**Kick-off: above-knee prosthetic leg with an electronically controlled knee**

A network of prosthetic clinics leases legs to above-knee amputees and refits returned ones for the next wearer. Its legs are worked hard, knocked about and serviced often. It wants one complete right leg, from socket to foot, whose knee resistance adapts while the wearer walks. We plan 1,500 a year. This is a premium product.

**Use**
- Wearer up to 125 kg; structural tests to ISO 10328.
- Controlled knee resistance up to 41 N·m. Released, the knee may drag by no more than 3 N·m.
- If power fails, the knee must swing, not seize.
- At least 100° of knee bend, for sitting and kneeling.
- 24 hours on a charge.
- Rain and splashes, in air up to 40 °C. No swimming.

**Size and mass**
- At most 4.5 kg without the shoe.
- Knee and calf no more than 85 mm wide and 100 mm deep, to pass under trousers.
- Knee axis 410 to 500 mm above the ground, set for each wearer.
- The first foot takes a size 41 shoe.

**What it must fit**
- Each socket follows a scan of one wearer's limb and takes the standard four M6 screws on a 36 mm square.
- The clinics align legs with pyramids and receivers to ISO 24562 and 30 mm tube. They need at least 6° of tilt each way at knee, shin and foot.
- Their chargers give 10 V through a 5.5 x 2.1 mm plug.

**Service**
- Routine wear parts must come out at a clinic's bench with hand tools.

**Our shop**
We are a precision metalworking firm. We have no laminators, so nothing may depend on hand lay-up of fibre. A dedicated tool must earn its cost at this volume.

## Design

**What the leg must carry**

1. **Four load cases.** 125 kg on one leg is 1,230 N.
   - At toe-off this force acts on the ball of the foot, about 107 mm ahead of the shin's axis: 1,230 × 0.107 = 132 N·m, which presses the knee straight.
   - In kneeling I put half the weight 350 mm up the thigh: 613 × 0.35 = 215 N·m against the end of flexion.
   - Braking takes 41 N·m.
   - ISO 10328 adds 50 N·m of twist.

**A knee that resists but never drives**

2. **Magnetorheological brake on the axis.** A motor giving 41 N·m at a swing speed of 7 rad/s would need 290 W, and its gears would drag when released. A hydraulic cylinder on a 25 mm crank needs 43 mm of stroke for 120°, and would take the calf space that the battery and load sensing need. In a brake filled with iron-loaded oil, current thickens the oil. Without current the knee swings, as the brief asks.

3. **Many thin blades.** One drum-shaped gap of 26 mm radius and 19 mm length, at 31 kPa, gives only 2.5 N·m. I use 40 rotor and 41 stator blades, each 0.2 mm thick with 0.032 mm of fluid between them. The 80 gaps between blades work from 21.4 to 25.9 mm radius: 80 × 2π/3 × 31 kPa × (25.9³ − 21.4³ mm³) = 39 N·m. The estimated drag of 2.4 N·m brings this to about 41 N·m.

4. **Flux only where it works.** A mild steel core of 21 mm feeds two mild steel side plates, and the flux crosses the blades between them. The inner spline spans both plates, so in steel it would short the field. It is titanium, and the housing is aluminium. The coil has 222 turns and 2.45 ohms. At 1.9 A it gives 420 ampere-turns and takes 4.7 V cold. With its driver and leads I allow 6 V at 60 °C. An empty pack's 6.2 V barely covers that, so the cut-off must be set by a test under load.

5. **Blades carry torque, bearings carry weight.** Two 45 x 58 x 7 mm sealed bearings hold the housing. Kneeling loads each with about 3.7 kN, so they are bought to a static rating of at least 4 kN. Three 3 mm tie rods at 16.7 mm radius take the brake's torque to the side mounts: 41 / (3 × 0.0167) = 820 N each, or 116 MPa in shear even if one side takes it all.

6. **A spring brings the shin forward.** It must beat the drag with the leg straight. A flat spiral of 9 x 1.9 mm, wound up by 130°, gives 3.2 N·m straight and 6.1 N·m at 120°.

**Ends of travel**

7. **Separate stops.** The brake can't hold 132 N·m, so a lug on the housing meets a polyurethane bumper at about 35.5 mm radius, with 3.7 kN. In kneeling the housing's rear flank meets a second bumper at about 29.5 mm, with 7.3 kN. Both sit in one stop bridge between the side mounts' legs. Its ears bear on the legs' edges. It slides off without opening the brake, so a clinic can change bumpers.

**A shin that measures and houses**

8. **Frame instead of a full-length tube.** A tube to the knee would leave the battery outside, where it adds depth. The aluminium frame has a 24 mm bay for the battery.
   - The side mounts' legs carry toe-off at 132 N·m / (2 × 835 mm³) = 79 MPa of bending beside the cable window.
   - Four gauged columns in the load cell carry about 2.1 kN each from bending, some 40 MPa with the weight added. That gives a clear signal for load and for heel or toe moment.

9. **Electronics turn with the shin.** The coil does too, so no cable crosses the knee. A magnet on an arm from the housing turns over a Hall sensor on the axis. The control board reads angle and load. Boards are lacquered, all but the buzzer's sound hole, gauges are covered in silicone, and each lead fits only its own socket.

10. **Energy.** The pack holds 1.88 Ah. At an average of 70 mA it lasts 27 hours.

**Fitting a wearer**

11. **Three alignment joints and a cut tube.** Each dome and pyramid is one piece with its parent and tilts 7° each way. The tube is 30 x 2 mm. At toe-off it carries 132 N·m / 1,155 mm³ = 114 MPa, plus 7 MPa from the weight. Sawn from 74 to 164 mm, it sets the knee 410 to 500 mm high.

12. **Socket.** Sintered PA12 follows the scan with a 4 mm wall and needs no tool or laminator. Steel spacers let the four screws clamp metal, not plastic. A liner with seal rings and a one-way valve hold the leg on by suction.

13. **Foot.** Carbon leaves would be lighter but need lay-up. I use two 4 mm spring steel leaves. The forefoot leaf rolls onto a 600 mm radius under the adapter, which spreads its bending. A rubber cushion backs the heel leaf.

**Making 1,500 a year**

- Blades: 121,500 a year, so I plan a stamping tool. Teeth and working faces come in one flat outline.
- Housing, mounts, bridge, load cell, frame and foot adapter: milled or turned 7075-T6, with corner radii for the cutters.
- Core, side plates, inner spline and spring keeper: turned.
- Bobbin, hub caps, covers, shin panel and foot shell: injection moulded. The knee pad is pressed in rubber.
- Leaves: cut and rolled soft, then hardened and peened.
- Lids and switch plate: laser cut; the plate is then bent.
- Bought: bearings, seals, valve, liner, battery, buzzer, screws, socks and shoe.

**Assembly and service**

1. Wind the coil. Join core, coil and inner spline to one side plate, and set them in the housing.
2. Stack stators and rotors in turn, then close with the second plate.
3. Press in the bearings by their outer rings. Add side mounts and shims, and tighten the tie rods.
4. Fill under vacuum and plug.
5. Slide on the stop bridge. Screw in the load cell and frame with boards and battery.
6. Lay in the spring, screw on its keeper and wind it up with its key. Fit sensor and arm, and plug in the leads. Then fit pad, caps, covers and panel.
7. Join tube, foot and socket, and align. Pull on inner sock, shell, sock and shoe.

For new bumpers, take off panel, covers and hub caps, unplug the leads, remove four leg screws and draw the frame off downward. Then remove two bridge screws, slide the bridge down and prise out the bonded bumpers.

**Check against the brief**

- 125 kg and ISO 10328: to be tested. The forefoot leaf is the tightest piece: an estimated 1,430 MPa at the 2,260 N proof load, against a yield of 1,550. Its fatigue life and its strength at the ultimate load are still to be worked out.
- 41 N·m: not shown until tested, as 39 + 2.4 N·m only just reaches it on estimates. A shortfall needs more blades.
- Drag of 3 N·m: estimated at 2.4 for the brake, to be tested. The spring's 3.2 to 6.1 N·m comes on top when the knee bends, and is given back as it straightens; the clinics must still say whether it counts as drag.
- Swings without power: no current, no braking field; the drag from any magnetism that the steel keeps is to be tested. A pack that runs flat in mid-step could drop the wearer, so a buzzer on the control board sounds when a tenth of the charge is left: 0.1 × 1.88 Ah / 70 mA = 2.7 hours. Whether it is heard through covers and trousers is to be tested.
- Knee bend of 100°: met, 120°.
- 24 hours: 27 by calculation with a new pack, to be tested. Once aged below 24 h × 70 mA = 1.68 Ah it falls short, and clinics must change it.
- Splashes and 40 °C air: to be tested.
- 4.5 kg: about 4.0 kg estimated, to be weighed.
- 85 x 100 mm: met, 75 mm over the hub rings and 87 mm from knee pad to calf.
- Knee height: met, 410 to 500 mm. Tilt of 6°: met, 7°. 36 mm square, 30 mm tube and 5.5 x 2.1 mm charging plug: met, drawn to these sizes.
- Size 41 shoe: missed. Its last is about 41 × 6.67 = 273 mm long, which with some 15 mm of toe room suits a foot of 258 mm. The foot shell is only 242 mm, so it must be lengthened by about 16 mm.
- Bench service: met for bumpers, foot (four set screws) and battery (behind panel, right cover and lid). To be tested for the spring, which must be wound up by hand. Held by its cap alone it could fly out once the cap is off, so a 24 mm steel disc, screwed to the arbor, keeps it there. Clinics get a winding key, which isn't in the model yet. It turns on this keeper's rim, and its 4 mm pin carries the spring's hook round with 3.2 N·m / 24 mm = 133 N, until the hook is pushed down onto its jaw. To change a spring, the key first lifts the hook off its jaw and lets it back; only then may the keeper be unscrewed, or the spring flies out after all. A hook that slips off can still whip round, so this is done in gloves and goggles, and the key must get a catch over the hook. Missed for the brake's seals, bearings and fluid, which come back to us. Once its leads are unplugged, four leg screws and the socket adapter's set screws free the filled knee whole, so a clinic can swap it; that costs a stock of spare knees, whose size and price are still to be agreed with the clinics.
- Cost: not costed. Quotes must show that the stamping tool and moulds pay at 1,500 a year.

**Trade-offs I accept**

- The brake slows a bending knee; it does not lock it above 41 N·m. At 1,230 N that is reached 41 / 1,230 = 33 mm behind the axis, so clinics must align the straight leg with the weight ahead of the axis. At heel strike the heel leaf still takes it about 58 mm behind: 1,230 × 0.058 = 71 N·m, so the wearer's hip must help to hold the knee. That gap of 30 N·m stays open: a shorter heel leaf or the alignment must bring the load 25 mm forward. Harness trials must show whether 41 N·m is enough there and on stairs; more blades would add drag.
- Steel leaves cost mass.
- The charger burns (9.6 − 6.2 V) × 0.5 A = 1.7 W on an empty pack, so its temperature needs testing.

The foot shell's length, the forefoot leaf's strength, the winding key, the stock of spare knees and the harness trials hold up the leg's release.

design.py (build123d, millimetres) builds the pieces and their assembly, and ends with product, the parts list, where each made piece names the folder of its shop programs. Its other words: bodies: what moves as one, the first standing still; joins: how the copies of a body hold; joints: a tree, each at 0 in the pose drawn; after: joints that move first; holds_by: the pair that keeps a setting, or hand, or load; lifted: off the floor for this move; stops: copies that meet at the end of a range; springs: their two ends; cables: drawn only; order: each copy with the way it comes from, and how far; show: about six seconds of the product at work; stands: false if it is held, hung or bolted down; mounted: what a wall, door or bench holds; tube: a soft hose that may be pinched shut; flexes: a piece that bends as the hinge; slings: cloth or cord fast to two bodies; bends: pressed aside as the other moves; yearly: how many are made in a year; spec: the ratings, loads, sizes and flows of such a product; turn: leaves its place by turning. Part 1 of 3:

FILE: design.py
"""Above-knee prosthetic leg (right side) with a magnetorheological brake on the knee axis."""

import math
from bisect import bisect
from functools import cache
from itertools import accumulate

from build123d import *


KNEE_Z, SHIN_TILT, THIGH_TILT, TOE_OUT = 431.3, 39, 13, 9
FLEXION, FULL_FLEXION, ALIGN_TILT, ALIGN_PLAY = SHIN_TILT + THIGH_TILT, 120, 7, 3

# ---- Tapped holes: pitch, tap drill, clearance hole
PITCH = {2.5: 0.45, 3: 0.5, 4: 0.7, 5: 0.8, 6: 1, 8: 1.25}
TAP_DRILL = {2.5: 2.05, 3: 2.5, 4: 3.3, 5: 4.2, 6: 5, 8: 6.8}
CLEAR = {2.5: 2.7, 3: 3.4, 4: 4.5, 5: 5.5, 6: 6.6, 8: 9}
SUNK_HEAD = 2.24  # ISO 10642 head, in diameters
LEAD = 0.4  # lead-in chamfer of seats and spigots
SLIP, PRESS, GLUE = 0.02, 0.04, 0.1  # fits, on the diameter

# ---- Pyramid and receiver, ISO 24562; heights are from the dome's centre
# Each pyramid is one piece with its dome. Under 133 N m and the set screws' 9 kN its neck, 13.6 mm square, carries 105 MPa.
DOME_R, DOME_FOOT, DOME_TOP = 26, 16, 24
PYRAMID_W, PYRAMID_TOP, PYRAMID_D, PYRAMID_SLOPE, PYRAMID_ROOT = 17.5, 35.5, 21.5, 14, 3.2
RECEIVER_D, RECEIVER_BORE, RECEIVER_RIM, RECEIVER_DEPTH = 46, 30, 37, 38
SEAT_LOW, RECEIVER_BAND = 18.7, (24.5, 33)
RECEIVER_SKIRT = [(RECEIVER_RIM / 2, SEAT_LOW), (19.5, 21.3), (RECEIVER_D / 2, RECEIVER_BAND[0])]  # clears its neighbours at full tilt
SET_SCREW_L, SET_SCREW_Z, SET_SCREW_BACK = 16, 31, 4.2
TUBE_D, TUBE_WALL = 30, 2  # the adult pylon of ISO 10328 systems
CLAMP_D, CLAMP_FLOOR, CLAMP_END, CLAMP_LEDGE_D, CLAMP_PLAY = 38, 40, 65, 24, 0.05
# The clamp's screw lies close to the tube, its lug runs out in a cone, and its slit ends in a hole below the lug.
LUG_X, LUG_W, LUG_ROOT, LUG_FOOT, LUG_SLOPE = 24, 22, 6.5, 46, 40
CLAMP_SCREW_X, CLAMP_SCREW_Z, CLAMP_SEAT, SLIT_W, SLIT_END, SLIT_HOLE_D = 19, 59.5, 10.5, 1.5, 43, 5
FLANGE_D, FLANGE_Z, FOUR_HOLE, SCALLOP_D = 68, (38, 44), 36, 14  # four M6 on the standard 36 mm square
FLANGE_BACK = 26  # a flat that clears the calf in kneeling

# ---- Brake. Its pieces are drawn with X forward, Y up and Z along the knee axis; angles run from X over Y.
# 420 ampere-turns drive 0.6 T through the gaps and 1.45 T through the core; 80 gaps that shear at 31 kPa, and 2.4 N m of drag, brake with 41 N m.
ROTORS, BLADE_T, GAP = 40, 0.2, 0.032
BLADE_STEP = BLADE_T + GAP
STACK = (2 * ROTORS + 1) * BLADE_STEP + GAP
CORE_D, CORE_END_D, CORE_END_L, CORE_SEAT_LEAD, CORE_ROOM = 21, 20, 6, 0.3, 0.15  # the spigots carry the flux into the side plates
CORE_L = STACK - 2 * CORE_ROOM  # its shoulders stand clear, so the inner spline alone spaces the side plates
BOBBIN_WALL, BOBBIN_BORE, BOBBIN_BARREL_D, BOBBIN_D, BOBBIN_TAPER = 0.9, (21.05, 21.25), 23, 28.6, 0.05  # bore and flanges have draft
BOBBIN_ROOT, BOBBIN_FLAT = BOBBIN_WALL / 2, 0.6  # the flanges' roots; a flat on their rims keeps the gate's vestige off the inner spline
COIL_LAYERS, COIL_TURNS, WIRE_D, TAPE_T = 6, 37, 0.44, 0.06  # turns a layer, wire over its enamel; even layers bring both leads to one flange
WINDING_D = BOBBIN_BARREL_D + 2 * (COIL_LAYERS * WIRE_D + TAPE_T)
SPLINE_BORE, SPLINE_D, SPLINE_GROOVES, SPLINE_GROOVE_D, SPLINE_GROOVE_R, SPLINE_LEAD = 28.8, 42.4, 12, 3, 21.8, 0.2
SPONGE, SPONGE_R = (14, 5.2, 5), 16  # two of closed cells take up the fluid's swelling, 0.07 ml in 40 K, at 0.2 bar
ROTOR_D, STATOR_BORE, BLADE_PLAY = 51.8, 42.8, 0.1
DRUM_BORE, DRUM_GROOVES, DRUM_GROOVE_W, DRUM_GROOVE_R, DRUM_GROOVE_CORNER = 52.4, 16, 4, 27.2, 0.6
ROD_D, ROD_HOLE, ROD_R, ROD_L, ROD_THREAD, ROD_ANGLES = 3, 3.03, 16.7, 47, 5, (90, 210, 330)
SEAL_SEAT_D, SEAL_BORE, SEAL_Z, SEAL_WALL = 52, 55, (10.2, 12.6), 0.4  # the tracks are honed to Ra 0.2
SEAL_LEAD, SEAL_SEAT_LEAD = (0.5, 1.4), (0.15, 0.4)  # ramps of 20 degrees for the lips: rise and length
PLATE_D, PLATE_RIM, PLATE_BACK, PLATE_PILOT_D = 54.4, 14, 15.75, 40
ORING_BORE, ORING_CORD, ORING_GROOVE_W, ORING_GROOVE_H = 38, 1, 1.5, 0.8
COIL_LEAD_R, COIL_LEAD_D, COIL_PAIR_D, COIL_SLEEVE_L = 12.9, 2.2, 1.2, 13  # the sleeve runs through side plate and side mount
BEARING_BORE, BEARING_D, BEARING_W, BEARING_Z = 45, 58, 7, 14.5  # 6809
BEARING_SEAT_D, BEARING_BOSS_D, INNER_RING_D = 57.98, BEARING_BORE - SLIP, 48.9  # the outer ring is pressed in, the inner one slides on
SHOULDER_Z = STACK / 2 + 0.2
FILL_ANGLE = 157.5

# ---- Housing: the polished drum that turns with the thigh
HUB_R, DRUM_HALF, UPPER_DOME, BOSS_HALF, HUB_CHAMFER = 34, 21.3, 16, 21, 0.6
RELIEF_R, RELIEF_FILLET, STOP_ANGLE = 32, 8.5, 290
# The extension stop is a lug that runs behind the knee pad. At toe-off, 132 N m, it presses 3.7 kN into 185 mm2 of bumper, and its root carries 130 MPa.
STOP_R, STOP_W, STOP_LAND, STOP_RAMP, STOP_ROOT, STOP_TIP = 38, 34, 4, 16, 1.5, 0.6  # land and ramp end so many degrees from its face
TONGUE_W, TONGUE_R, TONGUE_ANGLE, TONGUE_FLOOR, ARM_SPREAD, LEVER_SPREAD = 2.2, 31, 30, 16.8, 6, 20  # of sensor arm and spring lever, in the drum's ends

# ---- Side mounts and the stop bridge between them
MOUNT_IN, MOUNT_OUT, MOUNT_FLOOR, MOUNT_POCKET_R, MOUNT_RIM_R = 21.8, 28.5, 24.5, 28, 33
LEG_W, LEG_END, LEG_CORNER, LEG_BLEND, LEG_LEAD = 28, -93, 4.5, 8.5, 1
ARC_SLOT_R, ARC_SLOT_W, SLOT_MARGIN, POCKET_MARGIN, NUT_SEAT, NUT_SEAT_D, ARBOR_FLATS = 28, 8.8, 7, 10, 19.5, 9.8, 10
CHANNEL_W, CHANNEL_FLOORS, CHANNEL_STEP, COIL_WAY_END, WINDOW_Y, WINDOW = 4.2, (22.7, 26.2), -30, -17, -57, (10, 8)
LEG_SCREWS, BRIDGE_SCREW, BRIDGE_WELL_D = [(0, -70), (0, -85)], (0, -41), 11.5  # on the leg's middle line, where bending leaves it unstressed
SENSOR_SCREW_R, SENSOR_SCREW_ANGLES = 14.7, (30, 150)
SENSOR_SCREWS = [(SENSOR_SCREW_R * math.cos(math.radians(a)), SENSOR_SCREW_R * math.sin(math.radians(a))) for a in SENSOR_SCREW_ANGLES]
PEG_D, PEG_L, PEG_R, PEG_ANGLES = 3, 3.2, 31, (202, 226, 314, 338)
BUMPER, BUMPER_EDGE, BUMPER_POCKET_L, BUMPER_CORNER, BUMPER_Y = (6.5, STOP_W, 8), 1, 39, 2.2, 26
EXTENSION_GIVE, FLEXION_GIVE = 2, 1  # how far a bumper stands out of the metal; toe-off takes 0.7 of the 2
BRIDGE_TOOTH_R, BRIDGE_LAND, BRIDGE_BOTTOM, BRIDGE_BLEND, BRIDGE_TAP = 32.5, 6, -48, 6.5, 13
# Ears at the bridge's ends take each leg between them, and pass the stops' load to its edges.
# Two cheeks carry the rear ears down to the line of the flexion stop's force, and leave the antenna between them free.
CHEEK_X, CHEEK_BOTTOM, CHEEK_T = (-18, -10), -55.5, 6
BRIDGE_EARS = [(22, (BRIDGE_BOTTOM, -37), 6), (CHEEK_X[0], (CHEEK_BOTTOM, -42), 3)]  # outer x, bottom and top, and height of each
DRIP_LIP = [(-21.6, BRIDGE_BOTTOM), (-22.5, -46.6), (-18, -42.5)]  # leads water off the drum to the covers' sill

# ---- Angle sensor and extension spring, under the hub caps
SENSOR_BOARD_D, SENSOR_BOARD_T = 38, 1
ARM_FOOT, ARM_BAR, ARM_W, ARM_REACH, MAGNET_D, MAGNET_H = (25, 28.2), (28.2, 31.2), 10, (25, 28.8, 32.7), 6, 2.5
# The spring gives 3.2 N m straight, a third over the brake's drag; 4.8 N m and 890 MPa in swing; 6.1 N m and 1180 MPa fully bent,
# and then 1370 MPa of compression inside the tang's bend, where the peened strip yields at 1550.
SPRING_T, SPRING_W, SPRING_BEND, SPRING_STEP, SPRING_HALF_TURNS = 1.9, 9, 3.6, 1.2, 14
SPRING_Z, SPRING_TANG, SPRING_RISE, HOOK_BEND, SPRING_PRELOAD = 24.7, (-6, 2.5), (8.2, 12), 3, 130  # the rise to the lever: a straight, then a radius
LEVER_BASE, LEVER_IN, LEVER_HALF, JAW_OUT, JAW_TOP, HOOK_ANGLE = (22, 24.6), 24, 23, 30.6, 31, 18  # LEVER_HALF, HOOK_ANGLE: degrees from its middle
ARBOR_D, ARBOR_Z, ARBOR_SEAT, ARBOR_TURN, SPRING_SLOT_W = 14, (16.5, SPRING_Z + SPRING_W + 0.2), 22.7, 240, 2  # ARBOR_TURN: the tang's way in the shin
KEEPER_D, KEEPER_T, KEEPER_SCREW = 24, 1.5, (-1, -3.8)  # a disc on the arbor's end keeps the spring there when the hub cap is off

# ---- Hub caps
CAP_FACE, CAP_FACE_R, CAP_SKIRT, CAP_CROWN_R, CAP_WALL, CAP_TAIL_Z = 37.2, 25.4, 29.6, 14, 1.5, 33
CAP_TAIL = [(-17, -19), (-21.5, -26), (-9, -43), (9, -43), (21.5, -26), (17, -19)]
CAP_SCREWS, TAB_W, TAB_T = [(-5, -49), (5, -49)], 6, 1.2  # under the side covers
PRY_NOTCH = (-40, -35.5)  # takes a blade once the side cover is off
RING_D, RING_W, RING_T, RING_PROUD = 49.6, 2.2, 1.4, 0.3

# ---- Load cell and lower frame; x forward, y to the left, z up the shin from the knee axis
CELL_TOP, CELL_BOTTOM, CELL_X, CELL_Y, CELL_CHAMFER = -63, -127, 19, 24.5, 3
NOSE_X, NOSE_Y, NOSE_BOTTOM = 29, 18, -83
FLEXURE_Z, FLEXURE_X, FLEXURE_Y, FLEXURE_CORNER = (-117, -97), 13, 14, 4.2
CELL_SLOT_W, CELL_SLOT_Z = 14, (-93, -68)
FRAME_BOLTS, FRAME_DOWELS, DOWEL_D, DOWEL_L, KEY_WAY_D = [(-10, 0), (10, 0)], [(0, -15), (0, 15)], 4, 12, 14
POST_D, POST_H, CONTROL_SCREWS = 6, 3, [(-14, -15.5), (-14, 15.5), (24.5, -13.5), (24.5, 13.5)]
GAUGE, GAUGE_Y = (5, 9, 0.2), 17.8
FRAME_TOP_D, FRAME_END_D, FRAME_CONE_END, LOWER_DOME = 49, 44, -209, -197
FRAME_FLAT_END, FRAME_SIDE, RECESS_W, RECESS_Z, RECESS_CORNER = -204, 19.5, 25, (-206, -130), 4.2
BAY_W, BAY_Z, BAY_CORNER = 24, (-196, -140), 3.2
FACE_POCKET_W, FACE_POCKET_Z, FACE_POCKET_X = 13, (-202, -143), 15  # it lightens a wall and leaves a web, which carries the twist
BOARD_RELIEF, BOARD_RELIEF_Z, BOARD_RELIEF_R = 0.5, (-187, -163), 4  # air under the power board's tracks: depth, floor and run-out
LEADS_X, LEADS_Z, LEADS_NOTCH = 9, -147.5, 6  # the pack's leads leave its end by a notch in the lid, and go round the frame
LID_T, LID_SCREWS, LID_EAR = 1, [(-6, -135), (-6, -200.5)], 4.2
BATTERY, BATTERY_PAD_T = (21.6, 36, 53.6), 2  # two 103450 cells
SWELL_PAD, SWELL_PAD_Z = (30, 40, 1.6), -171  # foam on the cells' broad faces, which swell by 1.6 mm in all

# ---- Boards and the switch plate
BOARD_T, CONTROL_X, CONTROL_W = 1.6, (-19, 29), 40
BUZZER, BUZZER_AT = (12, 12, 3), (8, 0)  # on the control board, ahead of the antenna
POWER_W, POWER_Z, POWER_SCREWS = 26, (-198, -152), [(y, z) for y in (-9.3, 9.3) for z in (-194, -156)]
FRONT_PLUG_Y, SIDE_PLUG_Z, SENSOR_PLUG_Y, EZ_PITCH, EZ_MOUTH, SH_MOUTH = 5.1, (-167, -181), -17, 1.2, 1.2, 1.5  # a mouth's height over its board
BRACKET_T, BRACKET_W, BRACKET_FOOT_W, BRACKET_X, BRACKET_Z = 2.5, 18, 30, -37, (-136, -96, -71)
BRACKET_SCREWS = [(-11, -80), (11, -80)]
SWITCH_Z, LAMP_Z, JACK_Z = -108.5, -117, -127

# ---- Skins. A row is (station, from, widest line, to, half width, fullness on the "from" side, on the "to" side).
SHIN_ROWS = [(-4, -22, 4, 37, 29, 4, 4), (8, -23, 4, 43, 31, 4, 4), (22, -23, 4, 45, 33, 4, 4), (45, -24, 2, 44, 34, 4, 3.6),
             (68, -26, -4, 44, 35, 3.6, 3.2), (85, -34, -12, 44, 35, 3, 2.8), (102, -42, -17, 43, 35, 2.8, 2.6), (120, -42, -17, 42, 35, 2.8, 2.6),
             (165, -35, -12, 39, 31, 2.8, 2.6), (200, -29, -7, 36, 28, 2.8, 2.6), (209, -27, -5, 34, 27, 2.7, 2.5), (216, -25, -2, 30, 25, 2.4, 2.3)]
ALONG_SHIN = Plane(origin=(0, 0, 0), x_dir=(0, 0, -1), z_dir=(0, -1, 0))
COVER_WALL, PANEL_T, SEAM, DRAFT = 2, 1.8, 0.3, 2
PANEL_OUTLINE, PANEL_CORNERS = [(60, -29), (-15, -104), (-2, -207), (60, -207)], (28, 12)
PAD_BACK, PAD_BOTTOM, PAD_TOP, PAD_CHEEK, PAD_TONGUE = [(26, -14), (34, -37)], -40, 2, -7, 39
PAD_BEVEL = 39.5  # where the bevel of the pad's top edge begins
PAD_ROWS = [(-4, -22, 4, 41, 29, 4, 6), *SHIN_ROWS[1:3], (32, -23, 3, 45, 33.5, 4, 3.8), (40, -23, 3, 42, 33, 4, 3.8)]  # a full lip, and a lower edge that rounds in to the covers
PAD_IN_R, PAD_GROOVE_PLAY = 34.9, 0.5  # the stop's lug runs in a groove
COVER_HORN, REAR_GAP, REAR_SILL = -22.5, 24, -51
SWITCH_GAP, SWITCH_GAP_Z = 7, (-134, -99)
COVER_SCREWS = [(24, -78, NOSE_Y), (6, -135, FRAME_SIDE), (6, LID_SCREWS[1][1], FRAME_SIDE)]  # x, z, land
END_RIB_Z, END_RIB_T = -210.5, (1, 1.6)  # at the parting and at the wall
COVER_BOSS_D, COVER_WELL_D, COVER_BOSS_FLOOR = 9.4, 6.4, 1.6
STUD_D, STUD_HEAD_D, STUD_ZS, BUTTONS, BUTTON_D, BUTTON_H = 5, 6.2, (-68, -125, -185), [(-4, -114), (3, -175)], 5, 0.7

# ---- Socket: stations up the thigh from the knee axis
SOCKET_END = UPPER_DOME + FLANGE_Z[1]
SOCKET_ROWS = [(SOCKET_END, -35, 0, 35, 35, 2, 2), (70, -41, 0, 41, 41, 2, 2), (90, -48, 0, 48, 48, 2, 2), (130, -57, 0, 56, 56, 2, 2),
               (200, -67, 0, 64, 66, 2, 2), (280, -77, 0, 72, 73, 2, 2), (340, -82, 0, 76, 76, 2, 2)]
ALONG_THIGH = Plane(origin=(0, 0, 0), x_dir=(0, 0, 1), z_dir=(0, 1, 0))
SOCKET_WALL, LINER_T, LINER_END_R, LINER_SEALS, LINER_SEAL_W = 4, 3, 65, (114, 122, 130), 3
SOCKET_FLOOR, ANCHOR_SEAT_D, ANCHOR_SEAT_LEAD, SPACER_D, SPACER_HOLE = 5, 66, (0.9, 2.5), 10, 9.9  # the floor is faced to the spacers' length
ANCHOR_D, ANCHOR_T, ANCHOR_EDGE, ANCHOR_HOLLOW, ANCHOR_TAP = 65.4, 15, 1, (38, 12), 10.5
ANCHOR_RING, ANCHOR_GROOVE_D, ANCHOR_GROOVE_Z = (61, 3), 61.2, (4, 8)  # the O-ring's bore and cord; it is squeezed by a fifth
BRIM = [(-90, 330), (-45, 316), (0, 290), (45, 276), (90, 274)]
VALVE_Y, VALVE_Z, VALVE_TILT, VALVE_D, VALVE_PITCH, VALVE_L = 46.8, 91, 15, 12, 1, 8.5  # from the middle of its flat seat inside the wall
VALVE_FLANGE, VALVE_GASKET_T, VALVE_GASKET_GAP, VALVE_BOSS, VALVE_PLAY, VALVE_NUT = (18, 1.5), 1.5, 1.2, (26, 4), 0.4, (16, 3)
VALVE_BORE, VALVE_POPPET_Z, VALVE_STROKE, VALVE_TURN = 4.5, 1.5, 1.5, 45  # turned toward the front, where the other thigh can't press it

# ---- Foot: x forward from the tube's axis, z up from the ground under the shoe, but for shoe and socks
SOLE_Z = -429
LEAF_T, LEAF_BEND_R, LEAF_Z, LEAF_REAR, LEAF_CORNER = 4, 32, 55, -56, 14
FOREFOOT_RUN = [(88, -35), (45, 49), (29, 0)]  # a straight, then a bend in degrees; the toe's upturn keeps the push-off on the ball
HEEL_START, HEEL_RUN = 42, [(24, 44), (90, -12), (16, 0)]
FOREFOOT_WIDTHS, HEEL_WIDTHS = [(-40, 44), (10, 56), (80, 64), (125, 40)], [(-55, 32), (-15, 44)]  # x and width: a leaf is wide where it is bent most, and beside the leaf bolts
LEAF_BOLT_S, LEAF_BOLT_Y = 33, 11
CUSHION_X, CUSHION_W, CUSHION_SQUEEZE = (-35, -11), 36, 0.3  # a rubber spring between the leaves, under the adapter
TOE_POCKET, HEEL_POCKET, POCKET_GRIP = (44, 20, 20), (28, 16, 7), 0.2  # in the shell, from a leaf's end: the lengths of seat, side walls and lip
TOE_RIBS = 5  # the toe's seat is cored out between them
ADAPTER_X, ADAPTER_W, ADAPTER_T, ADAPTER_BOLTS = (-54, 30), 42, 16, [(-44, -10), (-44, 10)]
ROCKER_X, ROCKER_R, LEAF_TAPE = -26, 600, (0.5, 38)  # ahead of the bolts' seat the adapter's sole curves up; the tape's thickness and width
FOOT_DOME = LEAF_Z + LEAF_T + ADAPTER_T - DOME_FOOT
FOOT_ROWS = [(-81, 21, 36, 109, 31, 6, 2.6), (-8, 21, 36, 119, 32, 5, 2.7), (14, 20, 36, 116, 33, 5, 2.7), (36, 18, 34, 96, 35, 5, 2.6),
             (62, 16, 31, 72, 38, 5, 2.7), (92, 13, 27, 54, 40, 5, 2.8), (162, 14, 26, 43, 38, 5, 2.8)]
FOOT_ENDS = dict(start=(50, (0.15, 0.95), 0), end=(42, (0.5, 0.6), 4))
SHELL_WALL, SHELL_TOP, SOCK_T, SOCK_TOP = 2.6, 80, 1, 98
CUFF_X, CUFF_H, CUFF_RIB, CUFF_RIB_ANGLES = -22, 13, (2, 0.5), range(50, 311, 10)
UPPER_ROWS = [(-87, 12, 32, 115, 37, 5, 2.5), (-8, 12, 32, 127, 38, 5, 2.6), (16, 11, 32, 124, 39, 5, 2.6), (40, 10, 30, 104, 41, 5, 2.4),
              (66, 8, 27, 78, 44, 5, 2.6), (95, 6, 23, 61, 46, 5, 2.8), (171, 8, 23, 51, 44, 5, 2.9)]
UPPER_ENDS = dict(start=(54, (0.3, 0.92), 0), end=(48, (0.4, 0.5), 8))
SOLE_ROWS = [(-94, 0, 13, 26, 39, 6, 8), (-25, 1, 13, 26, 41, 6, 8), (5, 5, 14, 25, 41, 6, 8), (35, 4, 13, 23, 44, 6, 8),
             (65, 0, 10, 20, 48, 6, 8), (95, -1, 9, 19, 50, 6, 8), (175, 2, 11, 21, 47, 6, 8)]
SOLE_ENDS = dict(start=(50, (0.3, 0.1), 0), end=(50, (0.2, 0.1), 11))
COLLAR_LINE = [(-110, 72), (-70, 75), (-45, 73), (-15, 71), (8, 81), (22, 100), (38, 110), (60, 112)]
STRAP_FOOT, STRAP_SLOPE, STRAP_W = (8, 21), 56, 26  # the strap's middle line, up the shoe's side
STRAP_END, STRAP_STITCH, STRAP_RING, STRAP_TAB, FLAP = 12, 20, (57, 68), 41, (38, 11)  # along that line; the flap stands out ahead of the strap
SOLE_GROOVE = [(-100, 12), (-25, 12), (20, 13), (70, 9), (120, 9), (160, 14), (180, 21)]
APRON = [(62, -32), (95, -38), (132, -35), (156, -21), (164, 0)]
APRON_STITCHES, STITCH_W = 38, 1.5
SLEEVE_ROLL = (233, 25, 2.2)  # station, radius and half thickness of the rolled cuff
SLEEVE_ROWS = [(228.3, -24, 0, 24, 24, 2, 2), (232, -24, 0, 24, 24, 2, 2), (240, -24, 0, 30, 25, 2, 2.2), (250, -22, 0, 30, 24, 2, 2.5), (260, -25, 0, 30, 26, 2, 2.2), (269, -29, -2, 24, 24, 2, 2),
               (278, -37, -4, 27, 28, 2, 2), (287, -37, -5, 25, 26, 2, 2), (296, -43, -6, 31, 31, 2, 2), (305, -42, -6, 29, 28, 2.1, 2.1),
               (314, -47, -7, 32, 31, 2.1, 2.2), (323, -53, -2, 31, 30, 2.1, 2.3), (330, -57, 10, 33, 26, 2.2, 2.3), (335, -61, 14, 38, 27, 2.4, 2.2)]
TUBE_TOP = LOWER_DOME - CLAMP_FLOOR
TUBE_L = TUBE_TOP - (SOLE_Z + FOOT_DOME + CLAMP_FLOOR)

UP, DOWN = (Align.CENTER, Align.CENTER, Align.MIN), (Align.CENTER, Align.CENTER, Align.MAX)
CUT = Mode.SUBTRACT


# ======== Helpers

def polar(r, angle):
    return (r * math.cos(math.radians(angle)), r * math.sin(math.radians(angle)))


def turned_by(angle, *points):
    c, s = polar(1, angle)
    return [(x * c - y * s, x * s + y * c) for x, y in points]


def dome_radius(height):
    return math.sqrt(DOME_R**2 - height**2)


def outline(points, plane=Plane.XY, grown=0.0):
    with BuildSketch(plane) as sketch:
        Polygon(*points, align=None)
        if grown:
            offset(amount=grown, kind=Kind.INTERSECTION)
    return sketch.sketch


def half_section(*points):
    """The (radius, z) section of a turned piece."""
    return outline(points, Plane.XZ)


def slab(x, y, z):
    """A box between three pairs of limits."""
    return Solid.make_box(x[1] - x[0], y[1] - y[0], z[1] - z[0], Plane((x[0], y[0], z[0])))


def facing(at, out):
    """A place whose Z points out of the work."""
    return Plane(origin=at, z_dir=out).location


@cache
def tapped(d, depth, through=False):
    """A tapped hole down from z = 0; a blind one has its tap drill two pitches deeper."""
    core, floor = TAP_DRILL[d] / 2, -depth - 2 * PITCH[d]
    with BuildPart() as hole:
        Cylinder(d / 2, depth, align=DOWN)
        if not through:
            revolve(half_section((0, 0), (core, 0), (core, floor), (0, floor - core * math.tan(math.radians(20)))), Axis.Z)
    return hole.part


def pyramid_half(z):
    return PYRAMID_W / 2 - (PYRAMID_TOP - z) * math.tan(math.radians(PYRAMID_SLOPE))


def pyramid_flank():
    """What is cut away beside one of the undercut faces, down to its round root."""
    with BuildSketch() as sketch:
        Polygon((pyramid_half(DOME_TOP), DOME_TOP), (DOME_R, DOME_TOP), (DOME_R, PYRAMID_TOP), (PYRAMID_W / 2, PYRAMID_TOP), align=None)
        fillet(sketch.vertices().sort_by(Axis.X)[0], PYRAMID_ROOT)
    return sketch.sketch


@cache
def dome():
    """A dome with its pyramid, about the dome's centre."""
    rim = PYRAMID_D / 2
    with BuildPart() as part:
        with BuildSketch(Plane.XZ):
            with BuildLine():
                foot, top = (dome_radius(DOME_FOOT), DOME_FOOT), (rim, dome_radius(rim))
                Polyline(top, (rim, PYRAMID_TOP - LEAD), (rim - LEAD, PYRAMID_TOP), (0, PYRAMID_TOP), (0, DOME_FOOT), foot)
                RadiusArc(foot, top, -DOME_R)
            make_face()
        revolve(axis=Axis.Z)
        for quarter in range(4):  # the faces for the set screws
            extrude(Rot(0, 0, 90 * quarter) * (Plane.XZ * pyramid_flank()), PYRAMID_D, both=True, mode=CUT)
    return part.part


def section(s, u0, um, u1, half, n0, n1, centre, lean=0.0):
    """An egg-shaped outline across X, as two mirrored curves that lean in from the parting by the draft."""
    turns = [k * math.pi / 400 for k in range(401)]
    run_in = min(lean * half, 0.3 * min(u1 - um, um - u0))
    fine = []
    for k, t in enumerate(turns):
        reach, n = (u1 - um, n1) if k <= 200 else (um - u0, n0)
        rise = math.sin(t) ** (2 / n) if 0 < k < 400 else 0
        fine.append(Vector(s, um + (reach - run_in * rise) * math.copysign(abs(math.cos(t)) ** (2 / n), math.cos(t)), half * rise))
    run = [0, *accumulate((b - a).length for a, b in zip(fine, fine[1:]))]
    spots = [(bisect(run, d := run[-1] * k / 14) - 1, d) for k in range(1, 14)]
    points = [fine[0], *(fine[i] + (fine[i + 1] - fine[i]) * ((d - run[i]) / (run[i + 1] - run[i])) for i, d in spots), fine[-1]]
    edges = []
    for side in (1, -1):
        ways = [Vector(0, -run_in, way * side * half).normalized() * (run[-1] / 14) for way in (1, -1)]
        edges.append(Edge.make_spline([Vector(s, p.Y, centre + side * p.Z) for p in points], ways, parameters=list(range(15)), scale=False))
    return Wire(edges)


def nose(row, depth, shrink, lift):
    """Rows that close an end over depth. shrink: how far its two sides draw in with its width; lift: how far its tip turns up."""
    s, u0, um, u1, half, *rest = row
    rows = []
    for k in range(1, 10):
        f, out = math.sin(k * math.pi / 18), math.cos(k * math.pi / 18)
        mid = um + lift * out**2
        rows.append((s + depth * (1 - out), mid + (u0 - um) * (1 - shrink[0] * (1 - f)), mid, mid + (u1 - um) * (1 - shrink[1] * (1 - f)), half * f, *rest))
    return rows


def even(rows, count):
    """Rows at even steps, on curves that pass through the given ones and never overshoot them."""
    steps = [math.hypot(b[0] - a[0], max(abs(b[i] - a[i]) for i in (1, 3, 4))) for a, b in zip(rows, rows[1:])]
    rates = [[(v - u) / h for u, v in zip(a, b)] for a, b, h in zip(rows, rows[1:], steps)]
    slopes = [rates[0], *([2 * p * q / (p + q) if p * q > 0 else 0 for p, q in zip(a, b)] for a, b in zip(rates, rates[1:])), rates[-1]]
    out = []
    for i in range(count):
        s, k = i * sum(steps) / (count - 1), 0
        while k < len(steps) - 1 and s > steps[k]:
            s, k = s - steps[k], k + 1
        t, h = s / steps[k], steps[k]
        out.append([(1 + 2 * t) * (1 - t) ** 2 * a + t * (1 - t) ** 2 * h * p + t * t * (3 - 2 * t) * b + t * t * (t - 1) * h * q
                    for a, b, p, q in zip(rows[k], rows[k + 1], slopes[k], slopes[k + 1])])
    return out


def skin(rows, at, wall=0.0, start=None, end=None, past=0.0, draft=0.0, count=22):
    """A smooth solid through rows, or the room that lies wall inside it. start, end: close that end with a nose; past: how far an open end runs on."""
    rows = [(*r, 0)[:8] for r in rows]
    near = [(rows[max(k - 1, 0)], rows[min(k + 1, len(rows) - 1)]) for k in range(len(rows))]
    inset = [[wall * math.hypot(1, (b[i] - a[i]) / (b[0] - a[0])) for i in (1, 3, 4)] for a, b in near]
    rows = [(r[0], r[1] + d[0], r[2], r[3] - d[1], r[4] - d[2], *r[5:]) for r, d in zip(rows, inset)]
    for way, how in ((1, start), (-1, end)):
        first, *rest = rows[::way]
        first = (first[0] + way * (wall if how else -past), *first[1:])
        rows = ((nose(first, way * (how[0] - wall), *how[1:]) if how else [first]) + rest)[::way]
    return Solid.make_loft([at * section(*r, math.tan(math.radians(draft))) for r in even(rows, count)])


@cache
def shin_skin(wall=0.0):
    """The shin's outside, or the room that lies wall inside it; each deeper room runs further past the open ends."""
    return skin(SHIN_ROWS, ALONG_SHIN, wall, past=wall / 2, draft=DRAFT)


@cache
def foot_skin(wall=0.0):
    return skin(FOOT_ROWS, Plane.XZ, wall, count=30, **FOOT_ENDS)


@cache
def socket_skin(wall=0.0):
    return skin(SOCKET_ROWS, ALONG_THIGH, wall, count=16)


# ======== The brake

BOSS_TOP = UPPER_DOME + DOME_FOOT
FLANK_ANGLE = math.degrees(math.atan2(BOSS_TOP, BOSS_HALF) - math.acos(HUB_R / math.hypot(BOSS_TOP, BOSS_HALF)))  # where the boss's flank leaves the drum


def housing_outline():
    """A drum in front, a boss on top, and behind a relief that ends in the round root of the extension stop."""
    heel, root = (-BOSS_HALF, math.sqrt(RELIEF_R**2 - BOSS_HALF**2)), polar(RELIEF_R, STOP_ANGLE)
    with BuildSketch() as sketch:
        with BuildLine():
            ThreePointArc(polar(HUB_R, STOP_ANGLE), polar(HUB_R, 0), polar(HUB_R, FLANK_ANGLE))
            Polyline(polar(HUB_R, FLANK_ANGLE), (BOSS_HALF, BOSS_TOP), (-BOSS_HALF, BOSS_TOP), heel)
            ThreePointArc(heel, polar(RELIEF_R, 180), root)
            Line(root, polar(HUB_R, STOP_ANGLE))
        make_face()
        for corner, radius in ((heel, RELIEF_FILLET), (root, STOP_ROOT)):
            fillet(sketch.vertices().sort_by_distance(corner)[0], radius)
    return sketch.sketch


def stop_outline():
    """The housing's outline through the lug of the extension stop."""
    tip, foot = polar(STOP_R, STOP_ANGLE), polar(HUB_R, STOP_ANGLE + STOP_RAMP)
    with BuildSketch() as sketch:
        add(housing_outline())
        Polygon((0, 0), tip, polar(STOP_R, STOP_ANGLE + STOP_LAND), foot, align=None)
        for corner, radius in ((foot, RELIEF_FILLET), (tip, STOP_TIP)):
            fillet(sketch.vertices().sort_by_distance(corner)[0], radius)
    return sketch.sketch


def arc_slot(radius, width, middle, half):
    """A slot round the knee axis, half degrees to each side of middle."""
    with BuildSketch() as sketch:
        SlotArc(Edge.make_circle(radius, start_angle=middle - half, end_angle=middle + half), width)
    return sketch.sketch


def tongue_pocket(end):
    return arc_slot(TONGUE_R, TONGUE_W + 2 * SLIP, TONGUE_ANGLE, ARM_SPREAD if end > 0 else LEVER_SPREAD)


def drum_grooves(play=0.0):
    """The outer spline's grooves or, less their play, the stators' teeth."""
    with BuildSketch() as sketch:
        with PolarLocations(DRUM_GROOVE_R - play - 1.5, DRUM_GROOVES):
            RectangleRounded(3, DRUM_GROOVE_W - 2 * play, DRUM_GROOVE_CORNER - play)
    return sketch.sketch


def drum_front(edges):
    """Of the housing's edges at its two ends, those that show."""
    return edges.filter_by(lambda e: abs(e.center().Z) > DRUM_HALF - LEAD and e.center().X > BOSS_HALF)


ON_DRUM = Pos(0, UPPER_DOME, 0) * Rot(-90, 0, 0)


def make_housing():
    seat, seal, bore = BEARING_SEAT_D / 2, SEAL_BORE / 2, DRUM_BORE / 2
    steps = [(0, DRUM_HALF), (seat + LEAD, DRUM_HALF), (seat, DRUM_HALF - LEAD), (seat, BEARING_Z), (seal + SEAL_LEAD[0], BEARING_Z), (seal, BEARING_Z - SEAL_LEAD[1]),
             (seal, SHOULDER_Z), (bore + LEAD, SHOULDER_Z), (bore, SHOULDER_Z - LEAD)]
    with BuildPart() as part:
        extrude(housing_outline(), DRUM_HALF, dir=(0, 0, 1), both=True)
        chamfer(drum_front(part.edges()), HUB_CHAMFER)
        extrude(stop_outline(), STOP_W / 2, dir=(0, 0, 1), both=True)
        add(ON_DRUM * dome())
        revolve(half_section(*steps, *[(r, -z) for r, z in steps[::-1]]), Axis.Z, mode=CUT)
        extrude(drum_grooves(), SEAL_Z[1], both=True, mode=CUT)
        for end in (1, -1):
            extrude(Plane.XY.offset(end * TONGUE_FLOOR) * tongue_pocket(end), DRUM_HALF, dir=(0, 0, end), mode=CUT)
        with Locations(facing((*polar(RELIEF_R, FILL_ANGLE), 0), (*polar(1, FILL_ANGLE), 0))):  # filling hole
            add(tapped(4, RELIEF_R - bore + 1, through=True), mode=CUT)
    return part.part


def make_core():
    r, end, h = CORE_D / 2, (CORE_END_D - SLIP) / 2, CORE_L / 2
    steps = [(0, h + CORE_END_L), (end - LEAD, h + CORE_END_L), (end, h + CORE_END_L - LEAD), (end, h), (r, h)]
    with BuildPart() as part:
        revolve(half_section(*steps, *[(x, -z) for x, z in steps[::-1]]), Axis.Z)
    return part.part


BOBBIN_L = STACK - 0.1


def make_bobbin():
    barrel, rim, h = BOBBIN_BARREL_D / 2, BOBBIN_D / 2, BOBBIN_L / 2
    mouth, root, flat = (BOBBIN_BORE[1] / 2, h), (barrel, h - BOBBIN_WALL), rim - BOBBIN_FLAT
    run, rise = polar(rim / 2, 90 + DRAFT)
    with BuildPart() as part:
        with BuildSketch(Plane.XZ) as sketch:
            Polygon((barrel, 0), root, (rim, h - BOBBIN_WALL + BOBBIN_TAPER), (rim, h - BOBBIN_TAPER), mouth, (BOBBIN_BORE[0] / 2, 0), align=None)
            for corner, radius in ((root, BOBBIN_ROOT), (mouth, BOBBIN_ROOT + BOBBIN_WALL)):
                fillet(sketch.vertices().sort_by_distance(corner)[0], radius)
            mirror(about=Plane.XZ)
        revolve(axis=Axis.Z)
        add(slab((-1.2, 1.2), (-BOBBIN_D, -barrel - BOBBIN_TAPER), (-h, 0)), mode=CUT)  # the leads' way out
        extrude(outline([(flat, 0), (flat + run, -rise), (BOBBIN_D, 0), (flat + run, rise)]), h, both=True, mode=CUT)  # the gate's flat
    return part.part


def make_winding():
    barrel, top, h = BOBBIN_BARREL_D / 2, WINDING_D / 2, BOBBIN_L / 2 - BOBBIN_WALL
    with BuildPart() as part:
        with BuildSketch(Plane.XZ) as sketch:
            Polygon((barrel, -h), (top, -h), (top, h), (barrel, h), align=None)
            fillet(sketch.vertices().group_by(Axis.X)[0], BOBBIN_ROOT)
        revolve(axis=Axis.Z)
    return part.part


def make_side_plate():
    h, seat, rim, pilot, hole = STACK / 2, SEAL_SEAT_D / 2, PLATE_D / 2, (PLATE_PILOT_D - SLIP) / 2, CORE_END_D / 2
    with BuildPart() as part:
        revolve(half_section((hole + CORE_SEAT_LEAD, h), (seat - SEAL_SEAT_LEAD[0], h), (seat, h + SEAL_SEAT_LEAD[1]), (seat, SEAL_Z[1]), (rim, SEAL_Z[1]), (rim, PLATE_RIM), (pilot, PLATE_RIM),
                             (pilot, PLATE_BACK - LEAD), (pilot - LEAD, PLATE_BACK), (hole, PLATE_BACK), (hole, h + CORE_SEAT_LEAD)), Axis.Z)
        with BuildSketch(Plane.XY.offset(h)):  # O-ring groove
            Circle((ORING_BORE + ORING_CORD + ORING_GROOVE_W) / 2)
            Circle((ORING_BORE + ORING_CORD - ORING_GROOVE_W) / 2, mode=CUT)
        extrude(amount=ORING_GROOVE_H, mode=CUT)
        with Locations(*[polar(ROD_R, a) for a in ROD_ANGLES]):
            Hole(ROD_HOLE / 2)
        with Locations((0, -COIL_LEAD_R)):
            Hole(COIL_LEAD_D / 2)
    return part.part


SPLINE_ANGLES = [(k + 0.5) * 360 / SPLINE_GROOVES for k in range(SPLINE_GROOVES)]


def sponge_outline():
    with BuildSketch() as sketch:
        SlotOverall(*SPONGE[:2])
    return sketch.sketch


SPONGE_SEATS = [Plane(origin=(end * SPONGE_R, 0, 0), x_dir=(0, 0, 1), z_dir=(end, 0, 0)) for end in (1, -1)]


def make_inner_spline():
    r, bore, h, groove = SPLINE_D / 2, SPLINE_BORE / 2, STACK / 2, SPLINE_GROOVE_D / 2
    with BuildPart() as part:
        revolve(half_section((bore, LEAD - h), (bore + SPLINE_LEAD, -h), (r, -h), (r, h - SPLINE_LEAD), (r - SPLINE_LEAD, h), (bore + SPLINE_LEAD, h), (bore, h - LEAD)), Axis.Z)
        with Locations(*[(*polar(SPLINE_GROOVE_R, a), h) for a in SPLINE_ANGLES]):
            CounterSinkHole(groove, groove + SPLINE_LEAD, counter_sink_angle=90)
        with Locations(*[polar(ROD_R, a) for a in ROD_ANGLES]):
            Hole(ROD_HOLE / 2)
        for seat in SPONGE_SEATS:
            extrude(seat * sponge_outline(), r, mode=CUT)
    return part.part


def make_compensator():
    with BuildPart() as part:
        extrude(sponge_outline(), SPONGE[2])
    return part.part


def rotor_outline():
    with BuildSketch() as sketch:
        Circle(ROTOR_D / 2)
        Circle(SPLINE_D / 2 + BLADE_PLAY, mode=CUT)
        with Locations(*[polar(SPLINE_GROOVE_R, a) for a in SPLINE_ANGLES]):
            Circle(SPLINE_GROOVE_D / 2 - BLADE_PLAY)
    return sketch.sketch


def stator_outline():
    with BuildSketch() as sketch:
        Circle(DRUM_BORE / 2 - BLADE_PLAY)
        Circle(STATOR_BORE / 2, mode=CUT)
        add(drum_grooves(BLADE_PLAY))
    return sketch.sketch


def make_rotor_blade():
    with BuildPart() as part:
        extrude(rotor_outline(), BLADE_T)
    return part.part


def make_stator_blade():
    with BuildPart() as part:
        extrude(stator_outline(), BLADE_T)
    return part.part


def make_tie_rod():
    r, h = ROD_D / 2, ROD_L / 2
    with BuildPart() as part:
        revolve(half_section((0, -h), (r - LEAD, -h), (r, LEAD - h), (r, h - LEAD), (r - LEAD, h), (0, h)), Axis.Z)
    return part.part


# ======== Side mounts, stops, sensor arm and spring

def mount_outline():
    with BuildSketch() as sketch:
        Circle(HUB_R)
        Rectangle(LEG_W, -LEG_END, align=(Align.CENTER, Align.MAX))
        fillet(sketch.vertices().group_by(Axis.Y)[1], LEG_BLEND)
        fillet(sketch.vertices().group_by(Axis.Y)[0], LEG_CORNER)
    return sketch.sketch


def tongue_sweep(radius, width, margin):
    """The arc that the tongues sweep, margin degrees longer at each end."""
    return arc_slot(radius, width, TONGUE_ANGLE + FULL_FLEXION / 2, FULL_FLEXION / 2 + LEVER_SPREAD + margin)


def mount_pocket():
    with BuildSketch() as sketch:
        Circle(MOUNT_POCKET_R)
        add(tongue_sweep(MOUNT_RIM_R - 4, 8, POCKET_MARGIN))
    return sketch.sketch


def mount_channel(end):
    with BuildSketch() as sketch:
        SlotCenterPoint((0, (end - COIL_LEAD_R) / 2), (0, end), CHANNEL_W)
    return sketch.sketch


def mount_window():
    with BuildSketch() as sketch:
        with Locations((0, WINDOW_Y)):
            RectangleRounded(*WINDOW, 2.2)
    return sketch.sketch


def arbor_hexagon(play=0.0):
    """It carries the spring's torque, and clocks its preload."""
    with BuildSketch() as sketch:
        RegularPolygon(ARBOR_FLATS / 2 - play, 6, major_radius=False)
    return sketch.sketch


def make_side_mount():
    boss, pilot = BEARING_BOSS_D / 2, PLATE_PILOT_D / 2
    with BuildPart() as part:
        extrude(Plane.XY.offset(MOUNT_IN) * mount_outline(), MOUNT_OUT - MOUNT_IN)
        chamfer(part.edges().group_by(Axis.Z)[-1], HUB_CHAMFER)
        extrude(outline([(LEG_END, MOUNT_IN), (LEG_END + LEG_LEAD, MOUNT_IN), (LEG_END, MOUNT_IN + LEG_LEAD)], Plane.YZ), LEG_W, both=True, mode=CUT)  # lead-in for the load cell
        revolve(half_section((0, PLATE_BACK), (pilot, PLATE_BACK), (pilot, BEARING_Z), (boss - LEAD, BEARING_Z), (boss, BEARING_Z + LEAD), (boss, MOUNT_IN), (0, MOUNT_IN)), Axis.Z)
        extrude(Plane.XY.offset(MOUNT_FLOOR) * mount_pocket(), MOUNT_OUT, dir=(0, 0, 1), mode=CUT)
        extrude(tongue_sweep(ARC_SLOT_R, ARC_SLOT_W, SLOT_MARGIN), MOUNT_OUT, dir=(0, 0, 1), mode=CUT)
        for floor, end in zip(CHANNEL_FLOORS, (CHANNEL_STEP, WINDOW_Y)):  # the cable's way down the leg
            extrude(Plane.XY.offset(floor) * mount_channel(end), MOUNT_OUT, dir=(0, 0, 1), mode=CUT)
        with BuildSketch():
            add(mount_window())
            add(mount_channel(COIL_WAY_END))
            add(arbor_hexagon())
        extrude(amount=MOUNT_OUT, mode=CUT)
        with Locations(*[(*polar(ROD_R, a), MOUNT_FLOOR) for a in ROD_ANGLES]):
            CounterBoreHole(ROD_HOLE / 2, NUT_SEAT_D / 2, MOUNT_FLOOR - NUT_SEAT)
        with Locations((0, 0, ARBOR_SEAT)):
            Cylinder((ARBOR_D + 2 * GLUE) / 2, MOUNT_OUT, align=UP, mode=CUT)
        with Locations(*[(x, y, MOUNT_FLOOR) for x, y in SENSOR_SCREWS]):
            add(tapped(2.5, MOUNT_FLOOR - PLATE_BACK, through=True), mode=CUT)
        with Locations(*[(*polar(PEG_R, a), MOUNT_OUT) for a in PEG_ANGLES]):
            Hole(PEG_D / 2)
        with Locations(*[(x, y, MOUNT_OUT) for x, y in CAP_SCREWS]):
            add(tapped(2.5, MOUNT_OUT - MOUNT_IN, through=True), mode=CUT)
        with Locations(*[(x, y, MOUNT_OUT) for x, y in LEG_SCREWS]):
            CounterSinkHole(CLEAR[6] / 2, SUNK_HEAD * 6 / 2, counter_sink_angle=90)
        with Locations((*BRIDGE_SCREW, CHANNEL_FLOORS[1])):  # its head lies under the cable
            CounterSinkHole(CLEAR[5] / 2, SUNK_HEAD * 5 / 2, counter_sink_angle=90)
            Cylinder(BRIDGE_WELL_D / 2, MOUNT_OUT, align=UP, mode=CUT)
    return part.part


# The drum's turn at which metal meets metal past full flexion
FLEXION_END = FULL_FLEXION + math.degrees(math.asin(FLEXION_GIVE / BUMPER_Y))
LAND_R = BRIDGE_TOOTH_R + BUMPER[0]
BRIDGE_SADDLE_R = math.hypot(LAND_R, BRIDGE_LAND - EXTENSION_GIVE)
# On the floor of each bumper's pocket: Y along the knee axis, Z out of the pocket. Then how wide the pocket is.
BUMPER_SEATS = [(Rot(0, 0, STOP_ANGLE) * Pos(LAND_R, -BUMPER[2] / 2) * Plane((0, 0, 0), (0, 1, 0), (-1, 0, 0)).location, BUMPER[2]),
                (Rot(0, 0, FLEXION_END) * Pos(FLEXION_GIVE - BOSS_HALF - BUMPER[2], BUMPER_Y + BUMPER[0] / 2) * Plane.YZ.location, BUMPER[0])]


def bridge_outline():
    """A tooth in the drum's relief with a stop face at each end, a saddle under the drum, a face for the knee pad, and the drip lip."""
    (x0, y0), (x1, y1) = PAD_BACK
    lip, corner, land = turned_by(STOP_ANGLE, (math.sqrt(BRIDGE_TOOTH_R**2 - EXTENSION_GIVE**2), -EXTENSION_GIVE), (LAND_R, -EXTENSION_GIVE), (LAND_R, BRIDGE_LAND - EXTENSION_GIVE))
    *face, tooth = turned_by(FLEXION_END, (-BOSS_HALF, BUMPER_Y + BUMPER[0] + 1), (-BOSS_HALF, BUMPER_Y + 1), polar(BRIDGE_TOOTH_R, 140))
    saddle = polar(BRIDGE_SADDLE_R, 316)
    with BuildSketch() as sketch:
        with BuildLine():
            RadiusArc(tooth, lip, -BRIDGE_TOOTH_R)
            Polyline(lip, corner, land)
            RadiusArc(land, saddle, -BRIDGE_SADDLE_R)
            Polyline(saddle, (x0 + (x1 - x0) * (saddle[1] - y0) / (y1 - y0), saddle[1]), (x1, y1), (x1, BRIDGE_BOTTOM), *DRIP_LIP, *face, tooth)
        make_face()
        fillet(sketch.vertices().sort_by_distance(DRIP_LIP[-1])[0], BRIDGE_BLEND)
    return sketch.sketch


def bumper_pocket(width):
    with BuildSketch() as sketch:
        RectangleRounded(width, BUMPER_POCKET_L, BUMPER_CORNER)
    return sketch.sketch


def cheek_outline():
    """Its front rises at 45 degrees, and blends into the bridge's underside."""
    back, front = CHEEK_X
    root, inside = (front + BRIDGE_BOTTOM - CHEEK_BOTTOM, BRIDGE_BOTTOM), BRIDGE_BOTTOM + 1
    with BuildSketch() as sketch:
        Polygon((back, inside), (back, CHEEK_BOTTOM), (front, CHEEK_BOTTOM), root, (LEG_W / 2, BRIDGE_BOTTOM), (LEG_W / 2, inside), align=None)
        fillet(sketch.vertices().sort_by_distance(root)[0], BRIDGE_BLEND)
    return sketch.sketch


def ear_outline(x, span):
    edge, (bottom, top) = math.copysign(LEG_W / 2 + SLIP, x), span
    with BuildSketch() as sketch:
        with Locations(((x + edge) / 2, top)):
            Rectangle(abs(x - edge), top - bottom, align=(Align.CENTER, Align.MAX))
    return sketch.sketch


def make_stop_bridge():
    with BuildPart() as part:
        extrude(bridge_outline(), MOUNT_IN, dir=(0, 0, 1), both=True)
        for end in (1, -1):
            leg_seat = Plane.XY.offset(end * MOUNT_IN)
            extrude(leg_seat * cheek_outline(), CHEEK_T, dir=(0, 0, -end))
            for x, span, height in BRIDGE_EARS:
                extrude(leg_seat * ear_outline(x, span), height, dir=(0, 0, end))
        for seat, width in BUMPER_SEATS:
            extrude(seat * bumper_pocket(width), BUMPER[2] + 1, mode=CUT)
        with Locations(*[facing((*BRIDGE_SCREW, end * MOUNT_IN), (0, 0, end)) for end in (1, -1)]):
            add(tapped(5, BRIDGE_TAP), mode=CUT)
    return part.part


def make_bumper():
    with BuildPart() as part:
        Box(*BUMPER, align=UP)
        fillet(part.edges().filter_by(Axis.Y), BUMPER_EDGE)
    return part.part

def arm_outline(start, end):
    with BuildSketch() as sketch:
        with Locations((start, 0)):
            Rectangle(end - start, ARM_W, align=(Align.MIN, Align.CENTER))
        Circle(end, mode=Mode.INTERSECT)
        if not start:
            Circle(ARM_W / 2)
    return sketch.sketch


def make_sensor_arm():
    with BuildPart() as part:
        extrude(Plane.XY.offset(ARM_FOOT[0]) * arm_outline(ARM_REACH[0], ARM_REACH[2]), ARM_FOOT[1] - ARM_FOOT[0])
        extrude(Plane.XY.offset(ARM_BAR[0]) * arm_outline(0, ARM_REACH[1]), ARM_BAR[1] - ARM_BAR[0])
        extrude(Plane.XY.offset(TONGUE_FLOOR) * arc_slot(TONGUE_R, TONGUE_W, 0, ARM_SPREAD), ARM_FOOT[0] - TONGUE_FLOOR, dir=(0, 0, 1))
        Hole((MAGNET_D + GLUE) / 2)
    return part.part


def strip(start, heading, moves, thickness):
    """The side view of a bent strip from its centre line: a move is a straight length, or (degrees, radius)."""
    at, edges, sides = Vector(*start), [], ([], [])
    across = lambda p, h, side: p + Vector(*polar(side * thickness / 2, h + 90))
    edges.append(Edge.make_line(across(at, heading, 1), across(at, heading, -1)))
    for move in moves:
        if isinstance(move, tuple):
            angle, radius = move[0], math.copysign(move[1], move[0])
            centre = at + Vector(*polar(radius, heading + 90))
            stops = [(centre + Vector(*polar(radius, h - 90)), h) for h in (heading, heading + angle / 2, heading + angle)]
            edges += [Edge.make_three_point_arc(*[across(p, h, side) for p, h in stops]) for side in (1, -1)]
            at, heading = stops[-1]
        else:
            end = at + Vector(*polar(move, heading))
            edges += [Edge.make_line(across(at, heading, side), across(end, heading, side)) for side in (1, -1)]
            at = end
    edges.append(Edge.make_line(across(at, heading, 1), across(at, heading, -1)))
    return Face(Wire.combine(edges)[0])


# A flat spiral that is built in at both ends: a tang in the arbor's slot, an eye round the arbor, half turns that grow,
# and a rise to an arc that lies between the lever's jaws and hooks round the inner one.
TANG_ANGLE = math.degrees(math.atan2(SPRING_BEND, SPRING_TANG[1]))
SPRING_RADII = [math.hypot(SPRING_TANG[1], SPRING_BEND) + SPRING_BEND + k * SPRING_STEP for k in range(SPRING_HALF_TURNS + 1)]
RISE_ANGLE = math.degrees(math.atan2(SPRING_RISE[0], SPRING_RADII[-1] - SPRING_RISE[1]))
JAW_R = math.hypot(SPRING_RISE[0], SPRING_RADII[-1] - SPRING_RISE[1]) + SPRING_RISE[1]
LAST_TURN = (TONGUE_ANGLE + FLEXION - LEVER_HALF - RISE_ANGLE - TANG_ANGLE - ARBOR_TURN) % 180
SPRING_COILS = [*[(180, r) for r in SPRING_RADII[:-1]], (LAST_TURN, SPRING_RADII[-1])]
SPRING_MOVES = [SPRING_TANG[1] - SPRING_TANG[0], (90 + TANG_ANGLE, SPRING_BEND), *SPRING_COILS, SPRING_RISE[0], (RISE_ANGLE, SPRING_RISE[1]),
                (LEVER_HALF + HOOK_ANGLE, JAW_R), (90, HOOK_BEND)]


def make_extension_spring():
    with BuildPart() as part:
        extrude(strip((SPRING_TANG[0], 0), 0, SPRING_MOVES, SPRING_T), SPRING_W, dir=(0, 0, 1))
    return part.part


def lever_sector(inner, outer, end=LEVER_HALF):
    """A piece of a ring, from the lever's near end to the angle end."""
    middle = (inner + outer) / 2
    return strip(polar(middle, -LEVER_HALF), 90 - LEVER_HALF, [(LEVER_HALF + end, middle)], outer - inner)


def lever_outline():
    return lever_sector(LEVER_IN, TONGUE_R + TONGUE_W / 2)


def jaw_outlines():
    """The inner jaw's end is round, and fills the spring's hook."""
    face, nose_r = JAW_R - SPRING_SLOT_W / 2, HOOK_BEND - SPRING_SLOT_W / 2
    end = HOOK_ANGLE + math.degrees(math.asin((HOOK_BEND - SPRING_T / 2) / (JAW_R - HOOK_BEND)))
    with BuildSketch() as sketch:
        add(lever_sector(LEVER_IN, face, end))
        fillet(sketch.vertices().sort_by_distance(polar(face, end))[0], nose_r)
        add(lever_sector(face + SPRING_SLOT_W, JAW_OUT))
    return sketch.sketch


def make_spring_lever():
    """Drawn where it sits, on the drum's left end."""
    low, high = LEVER_BASE
    base = Plane.XY.offset(-low)
    with BuildPart() as part:
        extrude(base * lever_outline(), high - low, dir=(0, 0, -1))
        extrude(base * jaw_outlines(), JAW_TOP - low, dir=(0, 0, -1))
        extrude(base * arc_slot(TONGUE_R, TONGUE_W, 0, LEVER_SPREAD), low - TONGUE_FLOOR, dir=(0, 0, 1))
    return part.part


def arbor_horns():
    """The two sides of the tang's slot: the eye turns round the long one."""
    r = ARBOR_D / 2
    with BuildSketch() as sketch:
        Circle(r)
        Rectangle(ARBOR_D, SPRING_SLOT_W, mode=CUT)
        Rectangle(r, r, align=Align.MIN, mode=CUT)
        fillet(sketch.vertices().sort_by(Axis.X)[-1], SPRING_BEND - SPRING_SLOT_W / 2)
    return sketch.sketch


def make_spring_arbor():
    low, high = ARBOR_Z
    with BuildPart() as part:
        extrude(Plane.XY.offset(low) * arbor_hexagon(SLIP), ARBOR_SEAT - low)
        chamfer(part.edges().group_by(Axis.Z)[0], LEAD)
        with Locations((0, 0, ARBOR_SEAT)):
            Cylinder(ARBOR_D / 2, SPRING_Z - ARBOR_SEAT, align=UP)
        extrude(Plane.XY.offset(SPRING_Z) * arbor_horns(), high - SPRING_Z, dir=(0, 0, 1))
        with Locations((*KEEPER_SCREW, high)):  # in the long horn, near the line that bending leaves unstressed
            add(tapped(3, 7), mode=CUT)
            Cone(1.4, 2.1, 0.7, align=DOWN, mode=CUT)  # room for the end of the screw's head
    return part.part


def make_spring_keeper():
    """The winding key turns on its rim."""
    with BuildPart() as part:
        Cylinder(KEEPER_D / 2, KEEPER_T, align=UP)
        with Locations((*KEEPER_SCREW, KEEPER_T)):
            CounterSinkHole(CLEAR[3] / 2, SUNK_HEAD * 3 / 2, counter_sink_angle=90)
    return part.part


# ======== Hub caps

def cap_body(wall=0.0):
    """The cap's crowned disc with the tail that hides the cable channel, or the room inside it."""
    low, top = MOUNT_OUT - wall, CAP_FACE - wall
    skirt, face = (HUB_R - wall - 0.1, CAP_SKIRT - wall / 3), (CAP_FACE_R - wall / 3, top)
    with BuildPart() as part:
        with BuildSketch(Plane.XZ):
            with BuildLine():
                Polyline(face, (0, top), (0, low), (HUB_R - wall, low), skirt)
                RadiusArc(skirt, face, wall - CAP_CROWN_R)
            make_face()
        revolve(axis=Axis.Z)
        extrude(outline(CAP_TAIL, Plane.XY.offset(low), -wall), CAP_TAIL_Z - MOUNT_OUT, dir=(0, 0, 1), taper=5)
    return part.part


def cap_pegs():
    """Each stands on a boss that runs up into the cap's wall. Only its six edges crush in the hole, so a hand draws it out."""
    places = [Pos(*polar(PEG_R, a), MOUNT_OUT) for a in PEG_ANGLES]
    with BuildPart() as part:
        with Locations(*places):
            Cone(PEG_D / 2 + 0.6, PEG_D / 2 + 0.8, CAP_FACE - MOUNT_OUT, align=UP)
        add(cap_body(CAP_WALL / 3), mode=Mode.INTERSECT)
        with BuildSketch(*places):
            RegularPolygon(PEG_D / 2 + SLIP, 6)
        extrude(amount=-PEG_L)
        chamfer(part.edges().group_by(Axis.Z)[0], LEAD)
    return part.part


def cap_tabs():
    with BuildPart() as part:
        with BuildSketch(Plane.XY.offset(MOUNT_OUT)):
            for x, y in CAP_SCREWS:
                SlotCenterPoint((x, y + TAB_W + 2), (x, y), TAB_W)
            add(outline(CAP_TAIL, grown=-CAP_WALL / 2), mode=CUT)
            with Locations(*CAP_SCREWS):
                Circle(CLEAR[2.5] / 2, mode=CUT)
        extrude(amount=TAB_T, dir=(0, 0, 1))
    return part.part


RING_Z = CAP_FACE + RING_PROUD - RING_T


def cap_ring_land():
    """The wall follows the ring's groove down."""
    outer, inner = RING_D / 2, RING_D / 2 - RING_W
    with BuildPart() as part:
        revolve(half_section((inner - 2.5, CAP_FACE - 1), (inner - 0.5, RING_Z - 1.4), (outer + 3, RING_Z - 1.4), (outer + 1, CAP_FACE - 1)), Axis.Z)
    return part.part


def cap_ring_groove():
    with BuildPart() as part:
        with BuildSketch(Plane.XY.offset(RING_Z)):
            Circle(RING_D / 2 + 0.1)
            Circle(RING_D / 2 - RING_W - 0.1, mode=CUT)
        extrude(amount=RING_T)
    return part.part


def pry_notch():
    return slab((-HUB_R, HUB_R), PRY_NOTCH, (MOUNT_OUT, MOUNT_OUT + TAB_T))
